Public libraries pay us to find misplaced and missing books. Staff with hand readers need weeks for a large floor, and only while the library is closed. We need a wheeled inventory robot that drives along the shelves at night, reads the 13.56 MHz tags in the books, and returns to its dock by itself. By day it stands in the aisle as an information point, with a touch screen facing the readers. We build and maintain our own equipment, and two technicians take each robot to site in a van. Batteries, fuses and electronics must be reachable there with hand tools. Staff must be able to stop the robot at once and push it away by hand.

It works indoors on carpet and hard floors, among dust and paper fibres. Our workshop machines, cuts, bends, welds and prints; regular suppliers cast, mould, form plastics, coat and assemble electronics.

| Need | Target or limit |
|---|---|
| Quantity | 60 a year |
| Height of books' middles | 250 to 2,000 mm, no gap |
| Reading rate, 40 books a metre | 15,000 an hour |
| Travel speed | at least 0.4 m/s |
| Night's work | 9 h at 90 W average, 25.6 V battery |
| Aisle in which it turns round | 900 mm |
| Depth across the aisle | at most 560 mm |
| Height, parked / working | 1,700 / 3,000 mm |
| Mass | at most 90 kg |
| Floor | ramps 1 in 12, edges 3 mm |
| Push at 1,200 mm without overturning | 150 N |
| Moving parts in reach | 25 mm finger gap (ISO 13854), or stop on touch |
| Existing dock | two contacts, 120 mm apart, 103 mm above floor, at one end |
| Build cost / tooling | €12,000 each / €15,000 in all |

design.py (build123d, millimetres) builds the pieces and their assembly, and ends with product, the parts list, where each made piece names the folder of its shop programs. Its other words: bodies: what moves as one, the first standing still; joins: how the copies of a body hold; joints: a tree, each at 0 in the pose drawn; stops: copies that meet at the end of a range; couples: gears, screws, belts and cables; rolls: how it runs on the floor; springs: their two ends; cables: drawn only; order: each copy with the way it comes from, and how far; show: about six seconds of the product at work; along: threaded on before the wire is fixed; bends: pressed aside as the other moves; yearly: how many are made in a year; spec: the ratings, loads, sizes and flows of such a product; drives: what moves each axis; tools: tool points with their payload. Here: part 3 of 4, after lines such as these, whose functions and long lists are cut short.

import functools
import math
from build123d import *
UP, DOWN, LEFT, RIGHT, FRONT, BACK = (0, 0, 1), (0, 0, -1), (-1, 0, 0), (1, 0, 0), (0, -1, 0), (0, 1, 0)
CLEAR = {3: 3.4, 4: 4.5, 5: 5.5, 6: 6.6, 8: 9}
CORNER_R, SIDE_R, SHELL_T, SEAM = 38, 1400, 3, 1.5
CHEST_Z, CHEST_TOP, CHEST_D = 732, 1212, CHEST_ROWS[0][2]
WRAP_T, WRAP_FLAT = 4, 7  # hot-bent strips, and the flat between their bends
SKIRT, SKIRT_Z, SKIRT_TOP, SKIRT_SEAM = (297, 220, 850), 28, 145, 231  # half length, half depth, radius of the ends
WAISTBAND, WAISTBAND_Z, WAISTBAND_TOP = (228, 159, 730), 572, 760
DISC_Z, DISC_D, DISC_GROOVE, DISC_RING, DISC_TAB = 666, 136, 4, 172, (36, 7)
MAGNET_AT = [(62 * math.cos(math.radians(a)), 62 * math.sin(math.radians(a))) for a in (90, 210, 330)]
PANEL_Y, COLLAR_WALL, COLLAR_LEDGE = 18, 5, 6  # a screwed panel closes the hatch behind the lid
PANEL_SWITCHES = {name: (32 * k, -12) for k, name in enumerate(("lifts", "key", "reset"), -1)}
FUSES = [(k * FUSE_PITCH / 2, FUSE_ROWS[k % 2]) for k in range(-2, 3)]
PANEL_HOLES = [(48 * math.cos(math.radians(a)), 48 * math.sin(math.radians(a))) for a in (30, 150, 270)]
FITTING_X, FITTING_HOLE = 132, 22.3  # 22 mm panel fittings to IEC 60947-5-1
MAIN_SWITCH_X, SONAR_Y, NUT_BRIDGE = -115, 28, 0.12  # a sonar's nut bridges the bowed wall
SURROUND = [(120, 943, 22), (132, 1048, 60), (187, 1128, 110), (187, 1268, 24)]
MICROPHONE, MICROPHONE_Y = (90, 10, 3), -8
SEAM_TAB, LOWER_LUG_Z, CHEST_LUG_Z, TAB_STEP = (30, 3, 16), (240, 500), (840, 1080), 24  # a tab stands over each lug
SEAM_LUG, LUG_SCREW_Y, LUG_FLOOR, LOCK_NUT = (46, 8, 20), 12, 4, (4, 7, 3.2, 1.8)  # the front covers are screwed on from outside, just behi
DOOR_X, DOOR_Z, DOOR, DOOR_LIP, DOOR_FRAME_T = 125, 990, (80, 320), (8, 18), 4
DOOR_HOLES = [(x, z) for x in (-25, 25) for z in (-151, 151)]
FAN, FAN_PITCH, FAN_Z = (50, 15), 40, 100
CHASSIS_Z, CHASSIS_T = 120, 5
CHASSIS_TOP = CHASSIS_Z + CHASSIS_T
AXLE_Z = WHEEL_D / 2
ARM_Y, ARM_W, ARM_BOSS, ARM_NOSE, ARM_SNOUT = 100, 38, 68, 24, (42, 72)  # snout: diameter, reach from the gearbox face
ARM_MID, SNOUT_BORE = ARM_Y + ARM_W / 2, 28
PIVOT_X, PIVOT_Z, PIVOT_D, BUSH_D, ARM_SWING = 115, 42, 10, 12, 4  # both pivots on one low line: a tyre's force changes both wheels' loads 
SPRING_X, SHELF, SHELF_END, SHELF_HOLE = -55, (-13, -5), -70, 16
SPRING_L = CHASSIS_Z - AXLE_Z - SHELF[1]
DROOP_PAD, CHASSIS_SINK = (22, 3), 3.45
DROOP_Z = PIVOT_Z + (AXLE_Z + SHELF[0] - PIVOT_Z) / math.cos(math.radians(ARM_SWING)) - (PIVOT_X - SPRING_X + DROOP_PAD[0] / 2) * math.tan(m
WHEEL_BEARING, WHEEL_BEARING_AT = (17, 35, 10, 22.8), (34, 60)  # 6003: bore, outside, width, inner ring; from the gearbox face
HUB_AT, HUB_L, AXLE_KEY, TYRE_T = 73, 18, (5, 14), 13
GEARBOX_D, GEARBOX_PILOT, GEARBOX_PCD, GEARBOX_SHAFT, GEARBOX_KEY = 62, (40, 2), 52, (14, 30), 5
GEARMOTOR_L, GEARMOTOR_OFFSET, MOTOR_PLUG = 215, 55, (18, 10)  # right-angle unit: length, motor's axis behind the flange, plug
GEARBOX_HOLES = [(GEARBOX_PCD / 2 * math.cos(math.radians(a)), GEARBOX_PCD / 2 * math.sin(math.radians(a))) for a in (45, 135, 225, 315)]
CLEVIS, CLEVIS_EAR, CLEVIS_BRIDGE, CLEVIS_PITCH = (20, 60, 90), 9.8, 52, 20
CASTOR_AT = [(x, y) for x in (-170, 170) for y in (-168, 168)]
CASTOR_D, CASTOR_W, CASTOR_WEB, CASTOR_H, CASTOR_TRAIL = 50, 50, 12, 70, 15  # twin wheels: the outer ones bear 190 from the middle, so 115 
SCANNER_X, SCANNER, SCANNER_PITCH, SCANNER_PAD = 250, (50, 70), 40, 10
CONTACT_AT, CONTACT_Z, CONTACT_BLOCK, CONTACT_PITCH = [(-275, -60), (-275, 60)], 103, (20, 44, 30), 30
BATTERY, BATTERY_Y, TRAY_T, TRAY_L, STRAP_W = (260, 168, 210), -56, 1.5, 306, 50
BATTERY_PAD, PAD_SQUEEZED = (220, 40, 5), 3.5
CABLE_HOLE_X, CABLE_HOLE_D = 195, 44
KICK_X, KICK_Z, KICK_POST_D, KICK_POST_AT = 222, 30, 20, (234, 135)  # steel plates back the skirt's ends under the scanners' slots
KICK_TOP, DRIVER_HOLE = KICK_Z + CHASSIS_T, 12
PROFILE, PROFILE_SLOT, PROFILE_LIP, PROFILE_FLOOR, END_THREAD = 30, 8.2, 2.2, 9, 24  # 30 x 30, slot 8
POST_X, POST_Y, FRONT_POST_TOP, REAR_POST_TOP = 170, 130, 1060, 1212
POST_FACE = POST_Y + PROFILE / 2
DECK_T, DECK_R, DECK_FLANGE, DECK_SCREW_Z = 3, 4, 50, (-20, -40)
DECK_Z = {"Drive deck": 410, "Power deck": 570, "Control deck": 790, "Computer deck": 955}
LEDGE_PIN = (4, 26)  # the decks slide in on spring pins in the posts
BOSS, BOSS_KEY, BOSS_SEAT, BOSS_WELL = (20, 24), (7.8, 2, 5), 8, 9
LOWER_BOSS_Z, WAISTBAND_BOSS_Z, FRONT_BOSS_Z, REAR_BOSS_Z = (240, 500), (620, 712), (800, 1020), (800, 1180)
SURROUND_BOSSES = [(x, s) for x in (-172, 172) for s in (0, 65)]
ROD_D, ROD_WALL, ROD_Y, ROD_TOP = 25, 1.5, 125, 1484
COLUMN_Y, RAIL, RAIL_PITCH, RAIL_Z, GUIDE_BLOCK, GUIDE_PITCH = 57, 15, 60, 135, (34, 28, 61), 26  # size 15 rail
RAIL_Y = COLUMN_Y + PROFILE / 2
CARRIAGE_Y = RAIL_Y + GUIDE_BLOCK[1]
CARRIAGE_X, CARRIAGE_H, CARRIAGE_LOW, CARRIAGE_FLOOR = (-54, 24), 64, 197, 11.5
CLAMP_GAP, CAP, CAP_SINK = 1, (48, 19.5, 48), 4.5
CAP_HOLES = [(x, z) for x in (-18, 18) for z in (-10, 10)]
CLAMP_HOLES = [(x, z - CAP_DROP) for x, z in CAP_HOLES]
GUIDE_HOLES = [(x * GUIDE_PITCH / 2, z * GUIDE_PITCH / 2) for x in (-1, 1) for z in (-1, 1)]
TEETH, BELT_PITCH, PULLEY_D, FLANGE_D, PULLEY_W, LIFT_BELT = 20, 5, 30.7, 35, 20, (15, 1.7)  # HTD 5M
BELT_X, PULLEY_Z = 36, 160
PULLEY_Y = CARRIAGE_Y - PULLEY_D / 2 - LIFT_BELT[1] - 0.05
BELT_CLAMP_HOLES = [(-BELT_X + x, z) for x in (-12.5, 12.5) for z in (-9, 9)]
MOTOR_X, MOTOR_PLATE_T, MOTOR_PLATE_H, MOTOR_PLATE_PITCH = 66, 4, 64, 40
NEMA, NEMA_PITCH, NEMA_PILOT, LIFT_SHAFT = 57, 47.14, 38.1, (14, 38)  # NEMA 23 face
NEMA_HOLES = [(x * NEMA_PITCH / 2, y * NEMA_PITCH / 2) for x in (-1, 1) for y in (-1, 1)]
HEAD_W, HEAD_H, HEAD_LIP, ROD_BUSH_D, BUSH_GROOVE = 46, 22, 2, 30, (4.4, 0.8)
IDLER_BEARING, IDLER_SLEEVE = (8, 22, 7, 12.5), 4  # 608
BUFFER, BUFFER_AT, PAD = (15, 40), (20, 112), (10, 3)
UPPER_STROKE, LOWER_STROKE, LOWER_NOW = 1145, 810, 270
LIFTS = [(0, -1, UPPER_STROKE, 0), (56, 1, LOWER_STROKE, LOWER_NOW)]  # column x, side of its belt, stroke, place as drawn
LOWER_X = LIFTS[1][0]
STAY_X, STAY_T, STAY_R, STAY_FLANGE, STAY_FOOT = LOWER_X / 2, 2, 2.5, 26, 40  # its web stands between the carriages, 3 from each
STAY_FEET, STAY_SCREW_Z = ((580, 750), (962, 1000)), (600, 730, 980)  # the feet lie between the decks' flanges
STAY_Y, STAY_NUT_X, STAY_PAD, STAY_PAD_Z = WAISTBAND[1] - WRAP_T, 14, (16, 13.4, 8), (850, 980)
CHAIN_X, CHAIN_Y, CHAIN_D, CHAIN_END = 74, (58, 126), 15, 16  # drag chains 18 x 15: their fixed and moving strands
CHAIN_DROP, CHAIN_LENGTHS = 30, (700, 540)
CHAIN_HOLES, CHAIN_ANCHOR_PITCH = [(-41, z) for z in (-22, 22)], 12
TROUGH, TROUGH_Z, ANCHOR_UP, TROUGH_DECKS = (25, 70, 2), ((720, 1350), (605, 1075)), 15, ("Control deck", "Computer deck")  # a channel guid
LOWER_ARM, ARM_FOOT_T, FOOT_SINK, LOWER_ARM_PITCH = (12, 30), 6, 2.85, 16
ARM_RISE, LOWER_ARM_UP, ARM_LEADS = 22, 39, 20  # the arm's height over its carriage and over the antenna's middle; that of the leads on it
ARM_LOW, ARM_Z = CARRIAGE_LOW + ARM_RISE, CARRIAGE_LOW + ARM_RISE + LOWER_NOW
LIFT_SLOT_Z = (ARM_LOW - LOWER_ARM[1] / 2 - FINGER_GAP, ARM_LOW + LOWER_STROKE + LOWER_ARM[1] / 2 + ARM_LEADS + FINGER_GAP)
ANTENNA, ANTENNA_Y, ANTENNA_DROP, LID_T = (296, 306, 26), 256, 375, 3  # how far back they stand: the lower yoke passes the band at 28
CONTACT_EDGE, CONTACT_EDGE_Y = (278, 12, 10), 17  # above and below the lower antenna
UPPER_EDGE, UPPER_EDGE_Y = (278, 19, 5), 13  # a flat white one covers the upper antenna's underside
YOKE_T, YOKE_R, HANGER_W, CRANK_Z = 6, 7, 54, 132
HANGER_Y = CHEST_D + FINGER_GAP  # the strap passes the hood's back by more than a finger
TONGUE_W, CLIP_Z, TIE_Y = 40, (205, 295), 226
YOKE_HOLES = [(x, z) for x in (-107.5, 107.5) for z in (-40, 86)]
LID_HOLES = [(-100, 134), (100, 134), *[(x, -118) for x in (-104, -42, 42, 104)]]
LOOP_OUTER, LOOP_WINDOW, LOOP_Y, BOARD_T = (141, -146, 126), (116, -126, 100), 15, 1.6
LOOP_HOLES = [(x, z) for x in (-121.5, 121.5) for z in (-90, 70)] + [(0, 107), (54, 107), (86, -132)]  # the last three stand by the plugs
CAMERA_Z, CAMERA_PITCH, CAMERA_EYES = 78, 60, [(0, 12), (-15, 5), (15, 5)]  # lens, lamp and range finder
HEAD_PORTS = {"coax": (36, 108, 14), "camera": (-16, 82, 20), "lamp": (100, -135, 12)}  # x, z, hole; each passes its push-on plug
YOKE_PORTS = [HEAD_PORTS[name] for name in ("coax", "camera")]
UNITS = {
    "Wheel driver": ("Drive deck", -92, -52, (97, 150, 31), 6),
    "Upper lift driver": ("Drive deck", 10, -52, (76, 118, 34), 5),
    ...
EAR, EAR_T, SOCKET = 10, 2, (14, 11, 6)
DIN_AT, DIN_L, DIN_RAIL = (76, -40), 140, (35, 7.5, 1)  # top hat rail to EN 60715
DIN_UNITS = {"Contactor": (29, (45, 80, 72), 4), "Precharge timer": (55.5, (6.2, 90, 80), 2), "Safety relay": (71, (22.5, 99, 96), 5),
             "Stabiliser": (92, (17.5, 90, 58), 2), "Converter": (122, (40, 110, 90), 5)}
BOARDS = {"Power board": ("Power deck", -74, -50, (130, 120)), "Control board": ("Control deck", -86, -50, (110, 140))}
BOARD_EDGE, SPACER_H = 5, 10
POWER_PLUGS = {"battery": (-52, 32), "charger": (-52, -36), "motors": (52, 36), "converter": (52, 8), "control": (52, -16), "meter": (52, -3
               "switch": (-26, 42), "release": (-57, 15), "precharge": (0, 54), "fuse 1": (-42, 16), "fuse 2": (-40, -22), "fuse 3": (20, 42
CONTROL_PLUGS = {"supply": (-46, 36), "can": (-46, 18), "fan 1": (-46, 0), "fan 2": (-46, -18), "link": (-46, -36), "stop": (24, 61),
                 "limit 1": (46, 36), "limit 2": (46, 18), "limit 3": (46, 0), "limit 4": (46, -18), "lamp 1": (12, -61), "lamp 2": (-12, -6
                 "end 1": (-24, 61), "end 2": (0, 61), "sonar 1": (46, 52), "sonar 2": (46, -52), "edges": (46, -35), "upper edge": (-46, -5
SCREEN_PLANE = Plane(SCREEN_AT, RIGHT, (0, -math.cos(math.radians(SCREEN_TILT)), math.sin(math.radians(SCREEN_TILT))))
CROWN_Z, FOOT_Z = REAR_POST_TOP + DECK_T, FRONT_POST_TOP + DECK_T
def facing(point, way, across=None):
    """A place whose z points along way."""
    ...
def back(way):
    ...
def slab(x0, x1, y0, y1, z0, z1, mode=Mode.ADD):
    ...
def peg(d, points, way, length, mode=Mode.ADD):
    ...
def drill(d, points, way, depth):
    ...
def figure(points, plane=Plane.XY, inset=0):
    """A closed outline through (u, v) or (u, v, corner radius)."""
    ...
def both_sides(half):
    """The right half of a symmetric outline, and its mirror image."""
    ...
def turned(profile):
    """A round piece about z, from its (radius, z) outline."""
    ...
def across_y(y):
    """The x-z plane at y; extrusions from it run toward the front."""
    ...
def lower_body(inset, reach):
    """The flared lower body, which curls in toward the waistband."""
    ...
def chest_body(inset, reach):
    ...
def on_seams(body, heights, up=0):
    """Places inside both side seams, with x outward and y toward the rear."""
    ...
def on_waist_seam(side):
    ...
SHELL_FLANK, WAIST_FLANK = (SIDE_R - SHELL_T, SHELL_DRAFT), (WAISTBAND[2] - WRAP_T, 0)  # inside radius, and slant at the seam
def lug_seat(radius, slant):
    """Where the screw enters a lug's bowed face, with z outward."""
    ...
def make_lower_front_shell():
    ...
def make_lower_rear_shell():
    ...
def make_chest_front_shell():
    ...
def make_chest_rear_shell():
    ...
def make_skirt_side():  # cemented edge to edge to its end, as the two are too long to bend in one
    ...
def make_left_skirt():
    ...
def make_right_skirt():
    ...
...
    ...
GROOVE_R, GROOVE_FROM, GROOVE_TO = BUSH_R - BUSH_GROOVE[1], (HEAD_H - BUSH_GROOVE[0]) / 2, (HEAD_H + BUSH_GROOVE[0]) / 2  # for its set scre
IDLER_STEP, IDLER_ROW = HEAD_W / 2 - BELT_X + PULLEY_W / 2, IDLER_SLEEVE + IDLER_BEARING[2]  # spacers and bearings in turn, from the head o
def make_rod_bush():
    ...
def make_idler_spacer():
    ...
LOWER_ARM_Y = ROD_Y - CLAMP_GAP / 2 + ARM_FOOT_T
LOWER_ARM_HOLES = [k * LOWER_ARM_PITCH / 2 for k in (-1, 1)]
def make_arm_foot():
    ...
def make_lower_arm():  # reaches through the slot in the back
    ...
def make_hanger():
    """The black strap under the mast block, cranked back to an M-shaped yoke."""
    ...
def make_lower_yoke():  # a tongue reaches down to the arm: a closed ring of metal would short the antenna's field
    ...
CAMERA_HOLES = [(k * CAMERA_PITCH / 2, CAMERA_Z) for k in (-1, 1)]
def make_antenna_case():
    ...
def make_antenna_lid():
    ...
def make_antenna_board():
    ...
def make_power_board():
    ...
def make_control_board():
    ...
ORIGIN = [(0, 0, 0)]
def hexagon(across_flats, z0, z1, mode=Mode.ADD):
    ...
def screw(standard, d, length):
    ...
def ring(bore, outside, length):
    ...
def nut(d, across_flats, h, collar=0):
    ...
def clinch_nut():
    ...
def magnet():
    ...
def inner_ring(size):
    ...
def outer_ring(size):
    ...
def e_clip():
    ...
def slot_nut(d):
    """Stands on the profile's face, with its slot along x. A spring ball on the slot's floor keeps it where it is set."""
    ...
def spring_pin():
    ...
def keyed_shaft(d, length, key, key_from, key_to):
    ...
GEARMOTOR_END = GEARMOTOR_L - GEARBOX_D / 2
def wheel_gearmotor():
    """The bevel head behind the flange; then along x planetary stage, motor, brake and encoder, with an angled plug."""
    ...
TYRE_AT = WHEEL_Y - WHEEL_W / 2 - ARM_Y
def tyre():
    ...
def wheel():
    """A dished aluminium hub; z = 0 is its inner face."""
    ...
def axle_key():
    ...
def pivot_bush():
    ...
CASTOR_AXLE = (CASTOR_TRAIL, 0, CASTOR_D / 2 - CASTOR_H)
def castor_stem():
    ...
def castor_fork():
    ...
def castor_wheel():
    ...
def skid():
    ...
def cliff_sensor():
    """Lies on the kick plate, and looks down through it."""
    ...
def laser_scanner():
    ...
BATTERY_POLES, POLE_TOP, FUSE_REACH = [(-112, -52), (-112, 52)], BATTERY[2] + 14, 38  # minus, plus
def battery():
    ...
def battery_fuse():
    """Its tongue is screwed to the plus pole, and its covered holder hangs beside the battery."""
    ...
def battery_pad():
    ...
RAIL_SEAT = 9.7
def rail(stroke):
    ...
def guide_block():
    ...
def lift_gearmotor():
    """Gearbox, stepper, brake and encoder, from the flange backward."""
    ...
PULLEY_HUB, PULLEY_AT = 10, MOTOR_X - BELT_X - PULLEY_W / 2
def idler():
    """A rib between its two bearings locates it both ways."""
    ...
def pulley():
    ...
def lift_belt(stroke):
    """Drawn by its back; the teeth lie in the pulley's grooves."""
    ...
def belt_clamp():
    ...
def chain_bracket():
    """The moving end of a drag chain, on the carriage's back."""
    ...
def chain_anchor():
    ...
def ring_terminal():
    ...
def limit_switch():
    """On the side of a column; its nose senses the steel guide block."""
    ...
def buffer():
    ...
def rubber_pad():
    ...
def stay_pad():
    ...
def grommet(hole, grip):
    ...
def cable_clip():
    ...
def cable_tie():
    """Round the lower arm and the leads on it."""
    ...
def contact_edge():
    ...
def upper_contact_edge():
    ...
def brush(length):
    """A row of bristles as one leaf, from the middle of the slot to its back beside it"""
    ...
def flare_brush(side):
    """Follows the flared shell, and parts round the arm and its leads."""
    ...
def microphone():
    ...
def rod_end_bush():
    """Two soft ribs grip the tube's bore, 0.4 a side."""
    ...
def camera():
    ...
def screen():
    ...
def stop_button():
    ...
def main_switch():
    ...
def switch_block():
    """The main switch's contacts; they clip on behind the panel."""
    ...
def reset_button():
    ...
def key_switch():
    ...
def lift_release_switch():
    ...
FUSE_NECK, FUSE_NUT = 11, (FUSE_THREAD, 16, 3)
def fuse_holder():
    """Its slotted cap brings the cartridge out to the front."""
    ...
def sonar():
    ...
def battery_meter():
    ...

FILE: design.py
def fan():
    w, t = FAN
    with BuildPart() as p:
        with BuildSketch():
            RectangleRounded(w, w, 4)
            Circle(w / 2 - 2, mode=Mode.SUBTRACT)
            Circle(11)
            with PolarLocations(w / 4, 7):
                Rectangle(w / 2 - 2, 5)
            with GridLocations(FAN_PITCH, FAN_PITCH, 2, 2):
                Circle(2, mode=Mode.SUBTRACT)
        extrude(amount=-t)
    return p.part


def socket_row(count, length):
    return [(k - (count - 1) / 2) * (length - 24) / max(count - 1, 1) for k in range(count)]


def boxed_unit(name):
    """A ribbed case on two ears, with a row of sockets on top."""
    _, x, y, (w, l, h), sockets = UNITS[name]
    with BuildPart() as p:
        with BuildSketch():
            RectangleRounded(w, l, 3)
        extrude(amount=h)
        slab(-w / 2 + 3, w / 2 - 3, -l / 2 - EAR, l / 2 + EAR, 0, EAR_T)
        drill(CLEAR[4], [(u - x, v - y, 0) for u, v in unit_holes(name)], UP, EAR_T)
        for u in range(14, int(w / 2) - 5, 7):
            for k in (-1, 1):
                slab(k * u, k * (u + 3), -l / 2 + 8, l / 2 - 8, h - 3, h, Mode.SUBTRACT)
        for v in socket_row(sockets, l):
            slab(-SOCKET[0] / 2, SOCKET[0] / 2, v - SOCKET[1] / 2, v + SOCKET[1] / 2, h, h + SOCKET[2])
    return p.part


def din_rail():
    w, h, t = DIN_RAIL[0] / 2, DIN_RAIL[1], DIN_RAIL[2]
    with BuildPart() as p:
        extrude(figure(both_sides([(13.5, 0), (13.5, h - t), (w, h - t), (w, h), (12.5, h), (12.5, t)]), Plane.YZ), DIN_L / 2, both=True)
        drill(CLEAR[4], [(x - DIN_AT[0], 0, 0) for x, _ in DIN_HOLES], UP, t)
    return p.part


def din_unit(name):
    _, (w, l, h), sockets = DIN_UNITS[name]
    rail_w, rail_h, t = DIN_RAIL[0] / 2, DIN_RAIL[1], DIN_RAIL[2]
    with BuildPart() as p:
        extrude(figure(both_sides([(l / 2, 4), (l / 2, h - 12), (l / 2 - 4, h), (0.5, h)]), Plane.YZ), w / 2, both=True)
        extrude(figure(both_sides([(rail_w - 1.5, 0), (rail_w - 1.5, rail_h - t), (rail_w, rail_h - t), (rail_w, rail_h)]), Plane.YZ), w, both=True, mode=Mode.SUBTRACT)
        for v in socket_row(sockets, l):
            slab(-min(SOCKET[0], w) / 2, min(SOCKET[0], w) / 2, v - SOCKET[1] / 2, v + SOCKET[1] / 2, h, h + SOCKET[2])
    return p.part


def board_spacer():
    with BuildPart() as p:
        hexagon(5.5, 0, SPACER_H)
        peg(3, ORIGIN, DOWN, 5)
        drill(3, [(0, 0, SPACER_H)], DOWN, 7)
    return p.part


# ======== Places

SIDES = {"front": -1, "rear": 1}
TURNS = [Rot(0, 0, 180), Rot(0, 0, 0)]
HEADS = [Vector(0, ANTENNA_Y, ROD_TOP - ANTENNA_DROP), Vector(0, ANTENNA_Y, ARM_Z - LOWER_ARM_UP)]
MAST_Z = ROD_TOP - CAP[2] / 2
DOORS = [Pos(-DOOR_X, CHEST_D - SHELL_T, DOOR_Z), Pos(DOOR_X, CHEST_D - SHELL_T, DOOR_Z) * Rot(0, 180, 0)]
DISC_PLACE = Pos(0, WRAP_T - WAISTBAND[1], DISC_Z)
PANEL_FACE = DISC_PLACE.position.Y + PANEL_Y
FUSE_PLACES = [facing((x, PANEL_FACE, DISC_Z + z), FRONT, RIGHT) for x, z in FUSES]
FITTINGS = {"meter": ((-FITTING_X, -WAISTBAND[1], DISC_Z), FRONT), "stop": ((FITTING_X, -WAISTBAND[1], DISC_Z), FRONT), "switch": ((MAIN_SWITCH_X, WAISTBAND[1], DISC_Z), BACK),
            **{name: ((x, PANEL_FACE, DISC_Z + z), FRONT) for name, (x, z) in PANEL_SWITCHES.items()}, "sonar 1": sonar_seat(-1), "sonar 2": sonar_seat(1)}
SCREEN_BACK = back(tuple(SCREEN_PLANE.z_dir))


def on_drives(x, y, z, way=UP, across=RIGHT):
    """A place on the rear drive, after its mirror image on the front one."""
    return [facing((x, k * y, z), (way[0], k * way[1], way[2]), across) for k in SIDES.values()]


def on_axle(s):
    """Both drives' axles, s from the gearbox face."""
    return on_drives(0, ARM_Y + s, AXLE_Z, BACK)


def on_lifts(y, z=None):
    """A piece of both lifts, at the height z or at the carriage's."""
    return [Pos(x, y, z or CARRIAGE_LOW + now) * Rot(0, 90 + 90 * side, 0) for x, side, _, now in LIFTS]


def on_pulley(s):
    return [facing((x + side * (MOTOR_X - s), PULLEY_Y, PULLEY_Z), (-side, 0, 0), (0, side, 0)) for x, side, *_ in LIFTS]


def on_idler(*offsets):
    return [facing((x + side * (BELT_X - PULLEY_W / 2 + s), PULLEY_Y, column_top(stroke) + HEAD_H / 2), (side, 0, 0)) for x, side, stroke, _ in LIFTS for s in offsets]


def on_deck(deck_name, x, y, z=0):
    return Pos(x, y, DECK_Z[deck_name] + z)


def on_posts(y, heights):
    return [(x, y, z) for z in heights for x in (-POST_X, POST_X)]


def bosses(front_heights, rear_heights):
    return [Pos(*p) for p in on_posts(-POST_FACE, front_heights)] + [Pos(*p) * TURNS[0] for p in on_posts(POST_FACE, rear_heights)]


def on_shell_seams(up=0):
    return on_seams(lower_body, LOWER_LUG_Z, up) + on_seams(chest_body, CHEST_LUG_Z, up)


def brush_rows(y, low, high):
    return [Pos(LOWER_X, y, (low + high) / 2) * Rot(0, turn, 0) for turn in (180, 0)]


def spots(points, way):
    return [facing(tuple(p), way) for p in points]


def level(points, z, way):
    return spots([(x, y, z) for x, y in points], way)


def within(places, points, way):
    return [place * spot for place in places for spot in spots(points, way)]


def on_heads(holes, y):
    return within([Pos(*h) for h in HEADS], [(x, y, z) for x, z in holes], FRONT)


def on_doors(holes, y):
    return within(DOORS, [(x, y, z) for x, z in holes], BACK)


def slotted(places, depth):
    """Slot nuts under screws that clamp something depth thick to an upright profile."""
    return [facing((p * Pos(0, 0, -depth)).position, Plane(p).z_dir, UP) for p in places]


SWITCHES = [Pos(x - side * PROFILE / 2, COLUMN_Y, z) * Rot(0, 90 + 90 * side, 0) for x, side, stroke, _ in LIFTS for z in (CARRIAGE_LOW - 15, CARRIAGE_LOW + stroke + 15)]  # each switches 5 before its buffer
COLUMN_FACE, DECK_IN = COLUMN_Y - PROFILE / 2, POST_X - PROFILE / 2 - DECK_T
ANCHORS = [Vector(x, COLUMN_FACE + TROUGH[2], low + ANCHOR_UP) for x, (low, _) in zip(TROUGH_X, TROUGH_Z)]
TROUGH_BOLTS = [(x, z) for x in TROUGH_X for z in TROUGH_SCREW_Z]
SPACERS = [on_deck(on, x + u, y + v) for name, (on, x, y, _) in BOARDS.items() for u, v in board_holes(name)]
REAR_BOSSES = LOWER_BOSS_Z + WAISTBAND_BOSS_Z + REAR_BOSS_Z
WAIST_LUGS, SHELL_LUGS = on_waist_seam(-1) + on_waist_seam(1), on_shell_seams()
LUG_SEATS = [(lug * lug_seat(*flank), wall * abs(Plane(lug).x_dir.X)) for lugs, flank, wall in ((WAIST_LUGS, WAIST_FLANK, WRAP_T), (SHELL_LUGS, SHELL_FLANK, SHELL_T)) for lug in lugs]
POLES = [Pos(x, BATTERY_Y + y, CHASSIS_TOP + TRAY_T + POLE_TOP) for x, y in BATTERY_POLES]
SUNK_Z = CHASSIS_TOP - 0.03
FAN_HOLES = [(x * FAN_PITCH / 2, FAN_Z + z * FAN_PITCH / 2) for x in (-1, 1) for z in (-1, 1)]

# Screws: standard, thread, length, and the places of their heads.
SCREWS = {
    "Foot screw, thread lock": ("ISO7380", 8, 25, level(POSTS + COLUMNS, CHASSIS_Z, DOWN)),
    "Post top screw, thread lock": ("ISO7380", 8, 25, level(POSTS[:2], FRONT_POST_TOP + DECK_T, UP) + level(POSTS[2:], CROWN_Z, UP)),
    "Castor block screw, thread lock": ("ISO10642", 6, 16, level(BLOCK_BOLTS, SUNK_Z, UP)),
    "Clevis screw, thread lock": ("ISO10642", 6, 16, level(CLEVIS_BOLTS, SUNK_Z, UP)),
    "Spring guide screw, thread lock": ("ISO10642", 6, 16, level(SPRING_SEATS, SUNK_Z, UP)),
    "Gearbox screw, thread lock": ("ISO4762", 5, 45, within(on_axle(ARM_W), [(x, y, 0) for x, y in GEARBOX_HOLES], UP)),
    "Scanner screw": ("ISO4762", 3, 20, level(SCANNER_BOLTS, CHASSIS_TOP, UP)),
    "Kick post screw, thread lock": ("ISO7380", 8, 20, level(KICK_POSTS, KICK_Z, DOWN)),
    "Kick post top screw, thread lock": ("ISO7380", 8, 20, level(KICK_POSTS, CHASSIS_TOP, UP)),

    "Cliff sensor screw": ("ISO7380", 3, 8, level(CLIFF_BOLTS, KICK_TOP + 4, UP)),
    "Contact block screw": ("ISO4762", 4, 35, level(CONTACT_BOLTS, CHASSIS_Z - CONTACT_BLOCK[2], DOWN)),
    "Battery screw, thread lock": ("ISO4762", 5, 8, level(STRAP_BOLTS, CHASSIS_TOP + 2 * TRAY_T, UP)),
    "Pole screw": ("ISO4762", 6, 10, [p * Pos(0, 0, LUG_T) for p in POLES]),
    "Skirt screw": ("ISO4762", 4, 12, level(SIDE_BLOCKS + END_BLOCKS, CHASSIS_Z, DOWN)),
    "Deck screw, thread lock": ("ISO4762", 5, 10, [facing((k * DECK_IN, y, z + dz), (-k, 0, 0)) for z in DECK_Z.values() for k in (-1, 1) for y in (-POST_Y, POST_Y) for dz in DECK_SCREW_Z]),
    "Brace screw, thread lock": ("ISO4762", 5, 10, spots([(x, COLUMN_FACE - DECK_T, z + DECK_SCREW_Z[0]) for z in DECK_Z.values() for x, _ in COLUMNS] + [(0, COLUMN_FACE - DECK_T, BRACE_Z)], FRONT)),
    "Unit screw, thread lock": ("ISO7380", 4, 8, [s for name, (on, *_) in UNITS.items() for s in level(unit_holes(name), DECK_Z[on] + EAR_T, UP)]),
    "DIN rail screw": ("ISO7380", 4, 8, level(DIN_HOLES, DECK_Z["Power deck"] + DIN_RAIL[2], UP)),
    "Board screw": ("ISO7380", 3, 6, [s * Pos(0, 0, SPACER_H + BOARD_T) for s in SPACERS]),
    "Upper rail screw": ("ISO4762", 4, 16, spots([(0, RAIL_Y + RAIL_SEAT, rail_foot(UPPER_STROKE) + z) for z in rail_holes(UPPER_STROKE)], BACK)),
    "Lower rail screw": ("ISO4762", 4, 16, spots([(LOWER_X, RAIL_Y + RAIL_SEAT, rail_foot(LOWER_STROKE) + z) for z in rail_holes(LOWER_STROKE)], BACK)),
    "Carriage screw, thread lock": ("ISO4762", 4, 16, within(on_lifts(CARRIAGE_Y), [(x, CARRIAGE_FLOOR, z) for x, z in GUIDE_HOLES], BACK)),
    "Belt clamp screw, thread lock": ("ISO4762", 4, 20, within(on_lifts(CARRIAGE_Y), [(x, CARRIAGE_FLOOR, z) for x, z in BELT_CLAMP_HOLES], BACK)),
    "Chain bracket screw": ("ISO7380", 4, 10, within(on_lifts(ROD_Y - CLAMP_GAP / 2), [(x, 2, z) for x, z in CHAIN_HOLES], BACK)),
    "Chain anchor screw": ("ISO7380", 4, 10, within([Pos(*a) * Pos(0, -TROUGH[2], 0) for a in ANCHORS], ANCHOR_THREADS, FRONT)),
    "Trough screw": ("ISO7380", 4, 12, spots([(x, COLUMN_FACE + TROUGH[2], z) for x, z in TROUGH_BOLTS], BACK)),
    "Bracket screw, thread lock": ("ISO4017", 5, 12, within(on_lifts(COLUMN_FACE, PULLEY_Z), [(0, -MOTOR_PLATE_T, k * MOTOR_PLATE_PITCH / 2) for k in (-1, 1)], FRONT)),
    "Lift motor screw, thread lock": ("ISO4762", 5, 12, within(on_pulley(MOTOR_PLATE_T), [(x, y, 0) for x, y in NEMA_HOLES], UP)),
    "Pulley set screw, thread lock": ("ISO4026", 4, 6, within(on_pulley(PULLEY_AT), [(0, LIFT_SHAFT[0] / 2 + 5.99, -PULLEY_HUB / 2)], BACK)),
    "Column head screw, thread lock": ("ISO7380", 8, 40, spots([(x, COLUMN_Y, column_top(stroke) + HEAD_H) for x, _, stroke, _ in LIFTS], UP)),
    "Bush set screw, thread lock": ("ISO4026", 4, 8, spots([(GROOVE_R + 8, ROD_Y, column_top(UPPER_STROKE) + HEAD_H / 2)], RIGHT)),
    "Idler screw, thread lock": ("ISO4762", 8, 40, on_idler(IDLER_STEP + 2 * IDLER_ROW + IDLER_SLEEVE)),
    "Stay screw, thread lock": ("ISO4762", 5, 10, spots([(0, COLUMN_FACE - STAY_T, z) for z in STAY_SCREW_Z], FRONT)),
    "Switch screw": ("ISO4017", 4, 16, within(SWITCHES, [(8, 0, 0)], RIGHT)),
    "Rod clamp screw, thread lock": ("ISO4762", 4, 25, [facing((x, ROD_Y + k * (CLAMP_GAP / 2 + CAP[1] - CAP_SINK), z + dz), (0, k, 0)) for k, z in ((1, CLAMP_Z), (-1, MAST_Z)) for x, dz in CAP_HOLES]),
    "Hanger screw, thread lock": ("ISO7380", 4, 16, spots([(x, HANGER_Y + YOKE_T, MAST_Z + z) for x, z in CAP_HOLES], BACK)),
    "Arm foot screw, thread lock": ("ISO4762", 4, 16, within(on_lifts(LOWER_ARM_Y)[1:], [(x, 0, z) for x, z in CLAMP_HOLES], BACK)),
    "Arm screw, thread lock": ("ISO10642", 5, 16, spots([(LOWER_X, LOWER_ARM_Y - ARM_FOOT_T, ARM_Z + z) for z in LOWER_ARM_HOLES], FRONT)),
    "Lower yoke screw, thread lock": ("ISO4762", 5, 16, spots([(LOWER_X, ANTENNA_Y, ARM_Z + z) for z in LOWER_ARM_HOLES], BACK)),
    "Yoke screw": ("ISO7380", 4, 16, on_heads(YOKE_HOLES, -YOKE_T)),
    "Lid screw": ("ISO7380", 4, 8, on_heads(LID_HOLES, 0)),
    "Head board screw": ("TAPPING", 2.9, 9.5, on_heads(LOOP_HOLES + CAMERA_HOLES, LOOP_Y - BOARD_T)),
    "Front shell screw": ("ISO7380", 4, 16, [seat * Pos(0, 0, wall) for seat, wall in LUG_SEATS]),
    "Waistband screw": ("ISO7380", 4, 10, spots([(STAY_NUT_X, WAISTBAND[1], z) for z in WAISTBAND_BOSS_Z], BACK)),
    "Rear shell screw": ("ISO4762", 4, 16, spots(on_posts(POST_FACE + BOSS_SEAT, REAR_BOSSES), BACK)),
    "Screen screw": ("ISO4762", 4, 10, spots([behind_screen(*h) for h in VESA_HOLES], SCREEN_BACK)),
    "Surround screw": ("ISO4762", 4, 10, spots([behind_screen(*h) for h in SURROUND_BOSSES], SCREEN_BACK)),
    "Cover screw": ("ISO4762", 4, 10, spots([(x, y, z - DECK_T) for x, y, z in COVER_FEET], DOWN)),
    "Door screw": ("ISO7380", 3, 6, on_doors(DOOR_HOLES, SHELL_T)),
    "Fan screw": ("ISO7380", 4, 12, on_doors(FAN_HOLES, SHELL_T)),
    "Panel screw": ("ISO7380", 3, 8, within([DISC_PLACE], [(x, PANEL_Y, z) for x, z in PANEL_HOLES], FRONT)),
}
PLACES = {name: row[3] for name, row in SCREWS.items()} | {
    "Post nut M5": slotted(SCREWS["Deck screw, thread lock"][3], DECK_T),
    "Post nut M4": slotted(SCREWS["Rear shell screw"][3], BOSS_SEAT),
    "Column nut M5": slotted(SCREWS["Brace screw, thread lock"][3], DECK_T) + slotted(SCREWS["Bracket screw, thread lock"][3], MOTOR_PLATE_T) + slotted(SCREWS["Stay screw, thread lock"][3], STAY_T),
    "Column nut M4": slotted(SCREWS["Switch screw"][3], 8),
    "Lug nut": [seat * Pos(0, 0, -LUG_FLOOR) * Rot(180, 0, 0) for seat, _ in LUG_SEATS],
    "Stay nut": spots([(STAY_NUT_X, STAY_Y - STAY_T, z) for z in WAISTBAND_BOSS_Z], FRONT),
    "Surround insert": [s * Pos(0, 0, -DECK_T) for s in SCREWS["Surround screw"][3]],
    "Cover insert": spots(COVER_FEET, DOWN),
    "Skirt insert": level(SIDE_BLOCKS + END_BLOCKS, CHASSIS_TOP, DOWN),
    "Deck nut": [s for name, z in DECK_Z.items() for s in level(CLINCH_AT[name], z - DECK_T, DOWN)],
    "Head insert": on_heads(YOKE_HOLES + LID_HOLES, LID_T),
    "Door insert": on_doors(DOOR_HOLES, 0),
    "Panel insert": within([DISC_PLACE], [(x, PANEL_Y + WRAP_T, z) for x, z in PANEL_HOLES], FRONT),
    "Trough nut": spots([(x, COLUMN_FACE - DECK_T, z) for x, z in TROUGH_BOLTS], FRONT),
    "Ledge pin": [facing((x - math.copysign(LEDGE_PIN[1] - PROFILE / 2 + PROFILE_FLOOR, x), y, z), (x, 0, 0), DOWN) for z in LEDGE_Z for x, y in POSTS],
    **{name: within([Pos(*h) for h in HEADS], [(x, -YOKE_T, z)], BACK) for name, (x, z, _) in zip(("Grommet", "Camera grommet"), YOKE_PORTS)},
}


def each(places, piece):
    return [place * piece for place in places]


def screws(name):
    return each(PLACES[name], screw(*SCREWS[name][:3]))


def insert(d, length):
    return turned([(d / 2, 0), (d / 2 + 0.5, 0), (d / 2 + 0.5, -length), (d / 2, -length)])


if __name__ == "__main__":
    castors = [Pos(x, y, CASTOR_H) for x, y in CASTOR_AT]
    contacts = [facing((x - CONTACT_BLOCK[0] / 2, y, CONTACT_Z), RIGHT, (0, -y, 0)) for x, y in CONTACT_AT]
    heads = [Pos(*h) for h in HEADS]
    tops = [Pos(x, COLUMN_Y, column_top(stroke)) for x, _, stroke, _ in LIFTS]
    bearing_rows = [p for pair in zip(*[on_axle(s) for s in WHEEL_BEARING_AT]) for p in pair]
    idler_rows = on_idler(*[IDLER_STEP + IDLER_SLEEVE + k * IDLER_ROW for k in (0, 1)])
    stop_z = DROOP_Z - DROOP_PAD[1]
    assembly = Compound(children=[
        Pos(0, 0, CHASSIS_Z) * make_chassis(),  # Chassis-1
        Pos(0, -ARM_Y, AXLE_Z) * make_front_swing_arm(),  # Front swing arm-1
        Pos(0, ARM_Y, AXLE_Z) * make_swing_arm(),  # Swing arm-1
        *each(on_drives(PIVOT_X, ARM_MID, CHASSIS_Z), make_pivot_clevis()),  # Pivot clevis
        *each(on_drives(PIVOT_X, ARM_MID + CLEVIS[1] / 2, PIVOT_Z, FRONT), make_pivot_pin()),  # Pivot pin
        *each(on_drives(PIVOT_X, ARM_MID + CLEVIS[1] / 2 - PIN_L - 0.05, PIVOT_Z, FRONT, UP), e_clip()),  # Pivot clip
        *each([p for pair in zip(on_drives(PIVOT_X, ARM_Y, PIVOT_Z, BACK), on_drives(PIVOT_X, ARM_Y + ARM_W, PIVOT_Z, FRONT)) for p in pair], pivot_bush()),  # Pivot bush
        *each(bearing_rows, outer_ring(WHEEL_BEARING)),  # Wheel bearing outer
        *each(bearing_rows, inner_ring(WHEEL_BEARING)),  # Wheel bearing inner
        *each(on_axle(WHEEL_BEARING_AT[0]), make_axle()),  # Axle
        *each(on_axle(WHEEL_BEARING_AT[0]), axle_key()),  # Axle key
        *each(on_axle(WHEEL_BEARING_AT[0] + WHEEL_BEARING[2]), make_bearing_spacer()),  # Bearing spacer
        *each(on_axle(WHEEL_BEARING_AT[1] + WHEEL_BEARING[2]), make_hub_spacer()),  # Hub spacer
        *each(on_axle(GEARBOX_PILOT[1]), make_retaining_ring()),  # Retaining ring
        *each(on_axle(0), wheel_gearmotor()),  # Wheel gearmotor
        *each(on_axle(0), keyed_shaft(*GEARBOX_SHAFT, GEARBOX_KEY, 4, GEARBOX_SHAFT[1] - 3)),  # Wheel gearmotor shaft
        *each(on_axle(HUB_AT), wheel()),  # Drive wheel
        *each(on_axle(TYRE_AT), tyre()),  # Tyre
        *each(on_axle(HUB_AT + HUB_L), ring(13, 24, 2.5)),  # Axle washer
        *each(on_axle(HUB_AT + HUB_L + 2.5), nut(12, 18, 10.8, 3.6)),  # Axle nut
        *each(on_drives(SPRING_X, ARM_MID, CHASSIS_Z, DOWN), make_spring_guide()),  # Spring guide
        *each(on_drives(SPRING_X, ARM_MID, CHASSIS_Z - SPRING_L), make_suspension_spring()),  # Suspension spring
        *each(on_drives(SPRING_X, ARM_MID, stop_z), ring(10.2, *DROOP_PAD)),  # Droop stop
        *each(on_drives(SPRING_X, ARM_MID, stop_z, DOWN), ring(8.4, 24, 2)),  # Stop washer
        *each(on_drives(SPRING_X, ARM_MID, stop_z - 2, DOWN), nut(8, 13, 6.8, 2.3)),  # Stop nut
        *each(on_drives(0, ARM_MID, CHASSIS_Z), rubber_pad()),  # Bump stop
        *each(castors, make_castor_block()),  # Castor block
        *each(castors, castor_stem()),  # Castor stem
        *each(castors, castor_fork()),  # Castor fork
        *each([c * facing(CASTOR_AXLE, BACK) for c in castors], castor_wheel()),  # Castor wheel
        *each([turn * Pos(SCANNER_X, 0, CHASSIS_Z - SCANNER_PAD) for turn in TURNS], make_scanner_pad()),  # Scanner pad
        *each([turn * facing((SCANNER_X, 0, CHASSIS_Z - SCANNER_PAD), DOWN, RIGHT) for turn in TURNS], laser_scanner()),  # Laser scanner
        *each([Pos(x, y, CHASSIS_Z) for x, y in CONTACT_AT], make_contact_block()),  # Contact block
        *each(contacts, make_charging_contact()),  # Charging contact
        *each([c * Pos(0, 0, CONTACT_BLOCK[0] + CONTACT_NUT) for c in contacts], ring_terminal()),  # Contact lug
        *each([c * Pos(0, 0, CONTACT_BLOCK[0] + k * (CONTACT_NUT + LUG_T)) for c in contacts for k in (0, 1)], nut(6, 10, CONTACT_NUT)),  # Contact nut
        *each([turn * Pos(0, 0, KICK_Z) for turn in TURNS], make_kick_plate()),  # Kick plate
        *each([Pos(x, y, KICK_TOP) for x, y in KICK_POSTS], make_kick_post()),  # Kick post
        *each([Pos(x, y, KICK_Z) for x, y in SKIDS], skid()),  # Skid
        *each([Pos(x, y, KICK_TOP) for x, y in SKIDS], nut(8, 13, 6.8, 2.3)),  # Skid nut
        *each([Pos(x, y, KICK_TOP) for x, y in CLIFFS], cliff_sensor()),  # Cliff sensor
        Pos(0, BATTERY_Y, CHASSIS_TOP) * make_battery_tray(),  # Battery tray-1
        Pos(0, BATTERY_Y, CHASSIS_TOP + TRAY_T) * battery(),  # Battery-1
        Pos(0, BATTERY_Y, CHASSIS_TOP + TRAY_T + BATTERY[2] + PAD_SQUEEZED) * battery_pad(),  # Battery pad-1
        Pos(0, BATTERY_Y, CHASSIS_TOP + TRAY_T) * make_battery_strap(),  # Battery strap-1
        POLES[0] * TURNS[0] * ring_terminal(),  # Pole lug-1
        POLES[1] * battery_fuse(),  # Battery fuse-1
        *each(level(CABLE_HOLES, CHASSIS_TOP, DOWN), grommet(CABLE_HOLE_D, CHASSIS_T)),  # Chassis grommet
        *each([Pos(x, y, CHASSIS_TOP) for x, y in POSTS[:2]], make_front_post()),  # Front post
        *each([Pos(x, y, CHASSIS_TOP) for x, y in POSTS[2:]], make_rear_post()),  # Rear post
        *each(PLACES["Ledge pin"], spring_pin()),  # Ledge pin
        on_deck("Drive deck", 0, 0) * make_drive_deck(),  # Drive deck-1
        on_deck("Power deck", 0, 0) * make_power_deck(),  # Power deck-1
        on_deck("Control deck", 0, 0) * make_control_deck(),  # Control deck-1
        on_deck("Computer deck", 0, 0) * make_computer_deck(),  # Computer deck-1
        Location() * make_top_plate(),  # Top plate-1
        on_deck(*UNITS["Wheel driver"][:3]) * boxed_unit("Wheel driver"),  # Wheel driver-1
        *each([on_deck(*UNITS[u][:3]) for u in ("Upper lift driver", "Lower lift driver")], boxed_unit("Upper lift driver")),  # Lift driver
        on_deck(*UNITS["Tag reader"][:3]) * boxed_unit("Tag reader"),  # Tag reader-1
        on_deck(*UNITS["Network switch"][:3]) * boxed_unit("Network switch"),  # Network switch-1
        on_deck(*UNITS["Navigation computer"][:3]) * boxed_unit("Navigation computer"),  # Navigation computer-1
        on_deck(*UNITS["Inventory computer"][:3]) * boxed_unit("Inventory computer"),  # Inventory computer-1
        on_deck("Power deck", *DIN_AT) * din_rail(),  # DIN rail-1
        on_deck("Power deck", DIN_UNITS["Contactor"][0], DIN_AT[1]) * din_unit("Contactor"),  # Contactor-1
        on_deck("Power deck", DIN_UNITS["Safety relay"][0], DIN_AT[1]) * din_unit("Safety relay"),  # Safety relay-1
        on_deck("Power deck", DIN_UNITS["Precharge timer"][0], DIN_AT[1]) * din_unit("Precharge timer"),  # Precharge timer-1
        on_deck("Power deck", DIN_UNITS["Stabiliser"][0], DIN_AT[1]) * din_unit("Stabiliser"),  # Stabiliser-1
        on_deck("Power deck", DIN_UNITS["Converter"][0], DIN_AT[1]) * din_unit("Converter"),  # Converter-1
        *each(SPACERS, board_spacer()),  # Board spacer
        on_deck(*BOARDS["Power board"][:3], SPACER_H) * make_power_board(),  # Power board-1
        on_deck(*BOARDS["Control board"][:3], SPACER_H) * make_control_board(),  # Control board-1
        Pos(0, COLUMN_Y, CHASSIS_TOP) * make_upper_column(),  # Upper column-1
        Pos(LOWER_X, COLUMN_Y, CHASSIS_TOP) * make_lower_column(),  # Lower column-1
        Pos(0, RAIL_Y - PROFILE_LIP, rail_foot(UPPER_STROKE)) * make_upper_nut_strip(),  # Upper nut strip-1
        Pos(LOWER_X, RAIL_Y - PROFILE_LIP, rail_foot(LOWER_STROKE)) * make_lower_nut_strip(),  # Lower nut strip-1
        Pos(0, RAIL_Y, rail_foot(UPPER_STROKE)) * rail(UPPER_STROKE),  # Upper rail-1
        Pos(LOWER_X, RAIL_Y, rail_foot(LOWER_STROKE)) * rail(LOWER_STROKE),  # Lower rail-1
        on_lifts(RAIL_Y)[0] * guide_block(),  # Upper guide block-1
        on_lifts(RAIL_Y)[1] * guide_block(),  # Lower guide block-1
        *each(on_lifts(ROD_Y), make_carriage()),  # Carriage
        *each(on_lifts(CARRIAGE_Y), belt_clamp()),  # Belt clamp
        *each(on_lifts(ROD_Y - CLAMP_GAP / 2), chain_bracket()),  # Chain bracket
        *each([Pos(*a) for a in ANCHORS], chain_anchor()),  # Chain anchor
        Pos(TROUGH_X[0], COLUMN_FACE, TROUGH_Z[0][0]) * make_upper_trough(),  # Upper trough-1
        Pos(TROUGH_X[1], COLUMN_FACE, TROUGH_Z[1][0]) * make_lower_trough(),  # Lower trough-1
        *each(PLACES["Trough nut"], nut(*LOCK_NUT)),  # Trough nut
        Location() * make_slot_stay(),  # Slot stay-1
        *each(PLACES["Stay nut"], clinch_nut()),  # Stay nut
        *each(spots([(STAY_NUT_X, STAY_Y, z) for z in STAY_PAD_Z], FRONT), stay_pad()),  # Stay pad
        *each(on_lifts(COLUMN_FACE, PULLEY_Z), make_motor_bracket()),  # Motor bracket
        *each(on_pulley(0), lift_gearmotor()),  # Lift gearmotor
        *each(on_pulley(0), keyed_shaft(*LIFT_SHAFT, 5, PULLEY_AT - PULLEY_HUB, LIFT_SHAFT[1] - 3)),  # Lift gearmotor shaft
        *each(on_pulley(PULLEY_AT), pulley()),  # Pulley
        Pos(-BELT_X, PULLEY_Y, PULLEY_Z) * lift_belt(UPPER_STROKE),  # Upper lift belt-1
        Pos(LOWER_X + BELT_X, PULLEY_Y, PULLEY_Z) * lift_belt(LOWER_STROKE),  # Lower lift belt-1
        tops[0] * make_upper_column_head(),  # Upper column head-1
        tops[1] * make_lower_column_head(),  # Lower column head-1
        *each(on_idler(0), idler()),  # Idler
        *each(idler_rows, outer_ring(IDLER_BEARING)),  # Idler bearing outer
        *each(idler_rows, inner_ring(IDLER_BEARING)),  # Idler bearing inner
        *each(on_idler(*[IDLER_STEP + k * IDLER_ROW for k in (0, 1, 2)]), make_idler_spacer()),  # Idler spacer
        *each([t * Pos(0, CARRIAGE_Y + PAD[0] / 2 - COLUMN_Y - 0.5, 0) for t in tops], rubber_pad()),  # Top buffer
        *each([Pos(x, y, CHASSIS_TOP) for x, y in BUFFER_SEATS], buffer()),  # Bottom buffer
        *each(SWITCHES, limit_switch()),  # Limit switch
        tops[0] * facing((0, ROD_Y - COLUMN_Y, HEAD_H), DOWN) * make_rod_bush(),  # Rod bush-1
        Pos(0, ROD_Y, ROD_FOOT) * make_rod(),  # Rod-1
        *each([facing((0, ROD_Y, ROD_FOOT), DOWN), facing((0, ROD_Y, ROD_TOP), UP)], rod_end_bush()),  # Rod end bush
        *each([Pos(0, ROD_Y, CLAMP_Z) * TURNS[0], Pos(0, ROD_Y, MAST_Z)], make_rod_cap()),  # Rod cap
        Pos(0, ROD_Y, MAST_Z) * TURNS[0] * make_mast_block(),  # Mast block-1
        heads[0] * make_hanger(),  # Hanger-1
        Pos(LOWER_X, LOWER_ARM_Y - ARM_FOOT_T, ARM_Z - ARM_RISE) * make_arm_foot(),  # Arm foot-1
        Pos(LOWER_X, LOWER_ARM_Y, ARM_Z) * make_lower_arm(),  # Lower arm-1
        heads[1] * make_lower_yoke(),  # Lower yoke-1
        *each(heads, make_antenna_case()),  # Antenna case
        *each(heads, make_antenna_lid()),  # Antenna lid
        *each([h * across_y(LOOP_Y).location for h in heads], make_antenna_board()),  # Antenna board
        *each([h * Pos(0, LOOP_Y, CAMERA_Z) for h in heads], camera()),  # Camera
        *each(PLACES["Grommet"], grommet(YOKE_PORTS[0][2], YOKE_T + LID_T)),  # Grommet
        *each(PLACES["Camera grommet"], grommet(YOKE_PORTS[1][2], YOKE_T + LID_T)),  # Camera grommet
        *each([heads[1] * facing((0, CONTACT_EDGE_Y, k * ANTENNA[1] / 2), (0, 0, k), RIGHT) for k in (-1, 1)], contact_edge()),  # Contact edge
        heads[0] * Pos(0, UPPER_EDGE_Y, -ANTENNA[1] / 2) * upper_contact_edge(),  # Upper contact edge-1
        *each([Pos(0, HANGER_Y + YOKE_T, HEADS[0].Z + z) for z in CLIP_Z], cable_clip()),  # Cable clip
        Pos(LOWER_X, TIE_Y, ARM_Z) * cable_tie(),  # Cable tie-1
        Location() * make_left_skirt(),  # Left skirt-1
        TURNS[0] * make_right_skirt(),  # Right skirt-1
        *each(reversed(TURNS), make_skirt_side()),  # Skirt side
        *each(reversed(TURNS), make_skirt_splice()),  # Skirt splice
        *each([Pos(0, 0, SKIRT_TOP) * turn for turn in reversed(TURNS)], make_band()),  # Band
        *each([Pos(x, y, CHASSIS_TOP) * TURNS[y < 0] for x, y in SIDE_BLOCKS], make_skirt_side_block()),  # Skirt side block
        *each([Pos(x, y, CHASSIS_TOP) * Rot(0, 0, math.copysign(90, x)) for x, y in END_BLOCKS], make_skirt_end_block()),  # Skirt end block
        Location() * make_lower_front_shell(),  # Lower front shell-1
        TURNS[0] * make_lower_rear_shell(),  # Lower rear shell-1
        TURNS[0] * make_slot_frame(),  # Slot frame-1
        TURNS[0] * flare_brush(-1),  # Left flare brush-1
        TURNS[0] * flare_brush(1),  # Right flare brush-1
        *each(brush_rows(WAISTBAND[1] - WRAP_T, WAISTBAND_Z, WAISTBAND_TOP), brush(WAISTBAND_TOP - WAISTBAND_Z)),  # Waist brush
        *each(brush_rows(CHEST_D - SHELL_T, WAISTBAND_TOP, LIFT_SLOT_Z[1]), brush(LIFT_SLOT_Z[1] - WAISTBAND_TOP)),  # Chest brush
        *each([place * Rot(180, 0, 0) for place in on_shell_seams(TAB_STEP)], make_seam_tab()),  # Seam tab
        *each(SHELL_LUGS, make_seam_lug()),  # Seam lug
        *each(WAIST_LUGS, make_waistband_lug()),  # Waistband lug
        *each(PLACES["Lug nut"], nut(*LOCK_NUT)),  # Lug nut
        Location() * make_front_waistband(),  # Front waistband-1
        Location() * make_left_rear_waistband(),  # Left rear waistband-1
        Location() * make_right_rear_waistband(),  # Right rear waistband-1
        DISC_PLACE * make_hatch_ring(),  # Hatch ring-1
        DISC_PLACE * make_hatch_collar(),  # Hatch collar-1

        DISC_PLACE * Pos(0, PANEL_Y, 0) * make_switch_panel(),  # Switch panel-1
        DISC_PLACE * make_waist_disc(),  # Waist disc-1
        *each([s for way in (BACK, FRONT) for s in within([DISC_PLACE], [(x, 0, z) for x, z in MAGNET_AT], way)], magnet()),  # Magnet
        facing(*FITTINGS["meter"], RIGHT) * battery_meter(),  # Battery meter-1
        facing(*FITTINGS["stop"]) * stop_button(),  # Emergency stop button-1
        facing(*FITTINGS["switch"], RIGHT) * main_switch(),  # Main switch-1
        facing(*FITTINGS["switch"], RIGHT) * switch_block(),  # Main switch block-1
        facing(*FITTINGS["key"], RIGHT) * key_switch(),  # Brake release switch-1
        facing(*FITTINGS["lifts"], RIGHT) * lift_release_switch(),  # Lift release switch-1
        facing(*FITTINGS["reset"]) * reset_button(),  # Reset button-1
        *each(FUSE_PLACES, fuse_holder()),  # Fuse holder
        *each([facing((x, PANEL_FACE + WRAP_T, DISC_Z + z), BACK, UP) for x, z in FUSES], nut(*FUSE_NUT)),  # Holder nut
        *each([facing(*FITTINGS[f"sonar {n}"]) for n in (1, 2)], sonar()),  # Sonar
        *each([facing(point, back(way), UP) * Pos(0, 0, WRAP_T + NUT_BRIDGE * ("sonar" in name)) for name, (point, way) in FITTINGS.items()], nut(22, 27, 4)),  # Panel nut
        Location() * make_chest_front_shell(),  # Chest front shell-1
        TURNS[0] * make_chest_rear_shell(),  # Chest rear shell-1
        *each(bosses(LOWER_BOSS_Z[:1], LOWER_BOSS_Z[:1]), make_flare_boss()),  # Flare boss
        *each(bosses(LOWER_BOSS_Z[1:], LOWER_BOSS_Z[1:]), make_waist_boss()),  # Waist boss
        *each(bosses(WAISTBAND_BOSS_Z, WAISTBAND_BOSS_Z), make_waistband_boss()),  # Waistband boss
        *each(bosses(FRONT_BOSS_Z, REAR_BOSS_Z), make_chest_boss()),  # Chest boss
        *each(DOORS, make_door_frame()),  # Door frame
        *each(DOORS, make_service_door()),  # Service door
        *each([d * facing((0, 0, FAN_Z), BACK, RIGHT) for d in DOORS], fan()),  # Fan
        SCREEN_PLANE.location * screen(),  # Screen-1
        Location() * make_screen_surround(),  # Screen surround-1
        Pos(0, MICROPHONE_Y, SURROUND[-1][1]) * microphone(),  # Microphone-1
        Location() * make_hood(),  # Hood-1
        Location() * make_left_shoulder(),  # Left shoulder-1
        Location() * make_right_shoulder(),  # Right shoulder-1
        *each(PLACES["Post nut M5"], slot_nut(5)),  # Post nut M5
        *each(PLACES["Post nut M4"], slot_nut(4)),  # Post nut M4
        *each(PLACES["Column nut M5"], slot_nut(5)),  # Column nut M5
        *each(PLACES["Column nut M4"], slot_nut(4)),  # Column nut M4
        *each(PLACES["Surround insert"], insert(4, 6)),  # Surround insert
        *each(PLACES["Cover insert"], insert(4, 6)),  # Cover insert
        *each(PLACES["Skirt insert"], insert(4, 6)),  # Skirt insert
        *each(PLACES["Deck nut"], clinch_nut()),  # Deck nut
        *each(PLACES["Head insert"], insert(4, 6)),  # Head insert
        *each(PLACES["Door insert"], insert(3, 4)),  # Door insert
        *each(PLACES["Panel insert"], insert(3, 4)),  # Panel insert
        *screws("Foot screw, thread lock"),  # Foot screw, thread lock
        *screws("Post top screw, thread lock"),  # Post top screw, thread lock
        *screws("Castor block screw, thread lock"),  # Castor block screw, thread lock
        *screws("Clevis screw, thread lock"),  # Clevis screw, thread lock
        *screws("Spring guide screw, thread lock"),  # Spring guide screw, thread lock
        *screws("Gearbox screw, thread lock"),  # Gearbox screw, thread lock
        *screws("Scanner screw"),  # Scanner screw
        *screws("Kick post screw, thread lock"),  # Kick post screw, thread lock
        *screws("Kick post top screw, thread lock"),  # Kick post top screw, thread lock
        *screws("Cliff sensor screw"),  # Cliff sensor screw
        *screws("Contact block screw"),  # Contact block screw
        *screws("Battery screw, thread lock"),  # Battery screw, thread lock
        *screws("Pole screw"),  # Pole screw
        *screws("Skirt screw"),  # Skirt screw
        *screws("Deck screw, thread lock"),  # Deck screw, thread lock
        *screws("Brace screw, thread lock"),  # Brace screw, thread lock
        *screws("Unit screw, thread lock"),  # Unit screw, thread lock
        *screws("DIN rail screw"),  # DIN rail screw
        *screws("Board screw"),  # Board screw
        *screws("Upper rail screw"),  # Upper rail screw
        *screws("Lower rail screw"),  # Lower rail screw
        *screws("Carriage screw, thread lock"),  # Carriage screw, thread lock
        *screws("Belt clamp screw, thread lock"),  # Belt clamp screw, thread lock
        *screws("Chain bracket screw"),  # Chain bracket screw
        *screws("Chain anchor screw"),  # Chain anchor screw
        *screws("Trough screw"),  # Trough screw
        *screws("Bracket screw, thread lock"),  # Bracket screw, thread lock
        *screws("Lift motor screw, thread lock"),  # Lift motor screw, thread lock
        *screws("Pulley set screw, thread lock"),  # Pulley set screw, thread lock
        *screws("Column head screw, thread lock"),  # Column head screw, thread lock
        *screws("Bush set screw, thread lock"),  # Bush set screw, thread lock
        *screws("Idler screw, thread lock"),  # Idler screw, thread lock
        *screws("Stay screw, thread lock"),  # Stay screw, thread lock
        *screws("Switch screw"),  # Switch screw
        *screws("Rod clamp screw, thread lock"),  # Rod clamp screw, thread lock
        *screws("Hanger screw, thread lock"),  # Hanger screw, thread lock
        *screws("Arm foot screw, thread lock"),  # Arm foot screw, thread lock
        *screws("Arm screw, thread lock"),  # Arm screw, thread lock
        *screws("Lower yoke screw, thread lock"),  # Lower yoke screw, thread lock
        *screws("Yoke screw"),  # Yoke screw
        *screws("Lid screw"),  # Lid screw
        *screws("Head board screw"),  # Head board screw
        *screws("Front shell screw"),  # Front shell screw
        *screws("Waistband screw"),  # Waistband screw
        *screws("Rear shell screw"),  # Rear shell screw
        *screws("Screen screw"),  # Screen screw
        *screws("Surround screw"),  # Surround screw
        *screws("Cover screw"),  # Cover screw
        *screws("Door screw"),  # Door screw
        *screws("Fan screw"),  # Fan screw
        *screws("Panel screw"),  # Panel screw
    ])


# ======== Cables


def socket(unit, k, dx=0):
    """The top of a unit's k-th socket, counted from the front."""
    if unit in UNITS:
        on, x, y, (_, l, h), count = UNITS[unit]
    else:
        on, y, (x, (_, l, h), count) = "Power deck", DIN_AT[1], DIN_UNITS[unit]
    return Vector(x + dx, y + socket_row(count, l)[k], DECK_Z[on] + h + SOCKET[2])


def plug(name, dy=0, dx=0):
    on, x, y, _ = BOARDS["Power board" if name in POWER_PLUGS else "Control board"]
    u, v = (POWER_PLUGS | CONTROL_PLUGS)[name]
    return Vector(x + u + dx, y + v + dy, DECK_Z[on] + SPACER_H + BOARD_T)


def into(end, lane):
    """Along a lane above a deck, and down into a socket."""
    return [(end.X, end.Y, lane), end]


def out_of(start, lane):
    return into(start, lane)[::-1]


def hop(start, lane, end):
    return out_of(start, lane) + into(end, lane)


def climb(start, lane, x, y, other_lane, end):
    """From one deck to another, by a riser at x, y between the posts."""
    return out_of(start, lane) + [(x, y, lane), (x, y, other_lane)] + into(end, other_lane)


def lead(d, finish, corners, body="base", on_body=None):
    """A cable along straight runs, bent at four diameters; its first on_body corners lie on body, the rest on the base."""
    p = [Vector(c) for c in corners]
    runs = [b - a for a, b in zip(p, p[1:])]
    ways = [r.normalized() for r in runs]
    room = [r.length * (0.95 if k in (0, len(runs) - 1) else 0.48) for k, r in enumerate(runs)]
    marks = [(0, p[0], ways[0])]
    for k in range(1, len(runs)):
        reach = min(max(4 * d * math.tan(math.radians(ways[k - 1].get_angle(ways[k])) / 2), d), room[k - 1], room[k])
        marks += [(k, p[k] - ways[k - 1] * reach, ways[k - 1]), (k, p[k] + ways[k] * reach, ways[k])]
    marks.append((len(runs), p[-1], ways[-1]))
    return {"d": d, "finish": finish, "through": [[body if on_body is None or k < on_body else "base", list(at), list(way)] for k, at, way in marks]}


def drag_chain(k):
    """It stands on the carriage and turns over at the top."""
    (_, side, _, now), (x, _, anchor), r = LIFTS[k], ANCHORS[k], (CHAIN_Y[1] - CHAIN_Y[0]) / 2
    moving, fixed, head = CARRIAGE_LOW + now + side * CHAIN_DROP + CHAIN_END / 2, anchor + CHAIN_END / 2, LIFTED[k]
    top = (CHAIN_LENGTHS[k] - math.pi * r + moving + fixed) / 2
    return {"d": CHAIN_D, "finish": "black plastic", "through": [
        [head, [x, CHAIN_Y[1], moving], UP], ["base", [x, CHAIN_Y[1], top], UP], ["base", [x, CHAIN_Y[0] + r, top + r], FRONT],
        ["base", [x, CHAIN_Y[0], top], DOWN], ["base", [x, CHAIN_Y[0], fixed], DOWN]]}


def from_anchor(k, core, lane):
    """From a chain's fixed end out of the foot of its trough, and up beside it to a lane."""
    at, side = ANCHORS[k], LIFTS[k][1]
    y, x, low = at.Y + 3 + 4.5 * core, at.X - side * 26, TROUGH_Z[k][0] - 14
    return [(at.X, y, at.Z - CHAIN_END / 2), (at.X, y, low), (x, y, low), (x, y, lane), (x - 4 * side, 24, lane)]


def port(k, name, dx=0):
    """Where a lead ends inside a head."""
    x, z, _ = HEAD_PORTS[name]
    return HEADS[k] + Vector(x + dx, LOOP_Y - (7 if name == "camera" else BOARD_T), z)


def up_the_mast(dx, dy, edge, y, rise):
    """From the carriage through the rod and over its top, to the back or an edge of the hanger."""
    start, high = CARRIAGE_LOW - CHAIN_DROP - CHAIN_END / 2, ROD_TOP + rise
    low = start - 18 + dx
    return [(dx - CHAIN_X, ROD_Y + dy, start), (dx - CHAIN_X, ROD_Y + dy, low), (-dx, ROD_Y + dy, low), (-dx, ROD_Y + dy, high), (edge, y, high)]


def past_the_crank(x, side):
    """From the lower clip round the hanger's edge."""
    return [(x, CLIP_Y, HEADS[0].Z + CLIP_Z[0] - 22), (side, CLIP_Y, HEADS[0].Z + CRANK_Z + 18)]


def hanging(dx):
    """Down beside the hanger, and free to the upper antenna's lower corner."""
    y, z = HANGER_Y + 2, HEADS[0].Z
    return up_the_mast(3 - dx, -2, dx - 31, y, 9) + [(dx - 31, y, z + 60), (5 + dx, LAMP_Y - 10, z + 10), (25 + dx, LAMP_Y, z - 85), (92 + dx, LAMP_Y - 6, z - 158)]


def along_the_arm(dx, dz, y):
    """From the lower carriage out through the slot, on top of the arm."""
    z, x = CARRIAGE_LOW + LOWER_NOW + CHAIN_DROP + dz, ANCHORS[1].X - 9
    return [(x, 138, z), (x - 12, 138, z), (LOWER_X + dx, 138, ARM_Z + 25 + dz), (LOWER_X + dx, y, ARM_Z + 25 + dz)]


def on_lower_head(*points):
    return [HEADS[1] + Vector(p) for p in points]


def enter(end, y):
    return [(end.X, y, end.Z), end]


def wheel_lead(side):
    x, y, lane = GEARMOTOR_END + MOTOR_PLUG[0] / 2, side * (ARM_Y - GEARMOTOR_OFFSET - MOTOR_PLUG[1]), 513
    return [(x, y, AXLE_Z), (x, side * 8, AXLE_Z), (x, side * 8, lane), *into(socket("Wheel driver", 5 if side > 0 else 4), lane)]


def lift_lead(k, riser, lane, driver):
    x, z = LIFTS[k][0] + LIFTS[k][1] * (MOTOR_X + 87), PULLEY_Z + NEMA / 2 + 8
    return [(x, PULLEY_Y, z), (x, PULLEY_Y, z + 40), (riser, PULLEY_Y, z + 110), (riser, PULLEY_Y, lane), *into(socket(driver, 4), lane)]


def charging_lead(k, lane):
    x, y = CONTACT_AT[k][0] + CONTACT_BLOCK[0] / 2 + CONTACT_NUT + 2.6, CONTACT_AT[k][1]
    side, riser = math.copysign(1, y), -CABLE_HOLE_X - 13
    return [(x, y - side * 17, CONTACT_Z), (x, side * 30, CONTACT_Z), (riser, side * 30, CONTACT_Z - 25), (riser, side * 9, CONTACT_Z - 5), (riser, side * 9, lane), *into(plug("charger", side * 2.5), lane)]
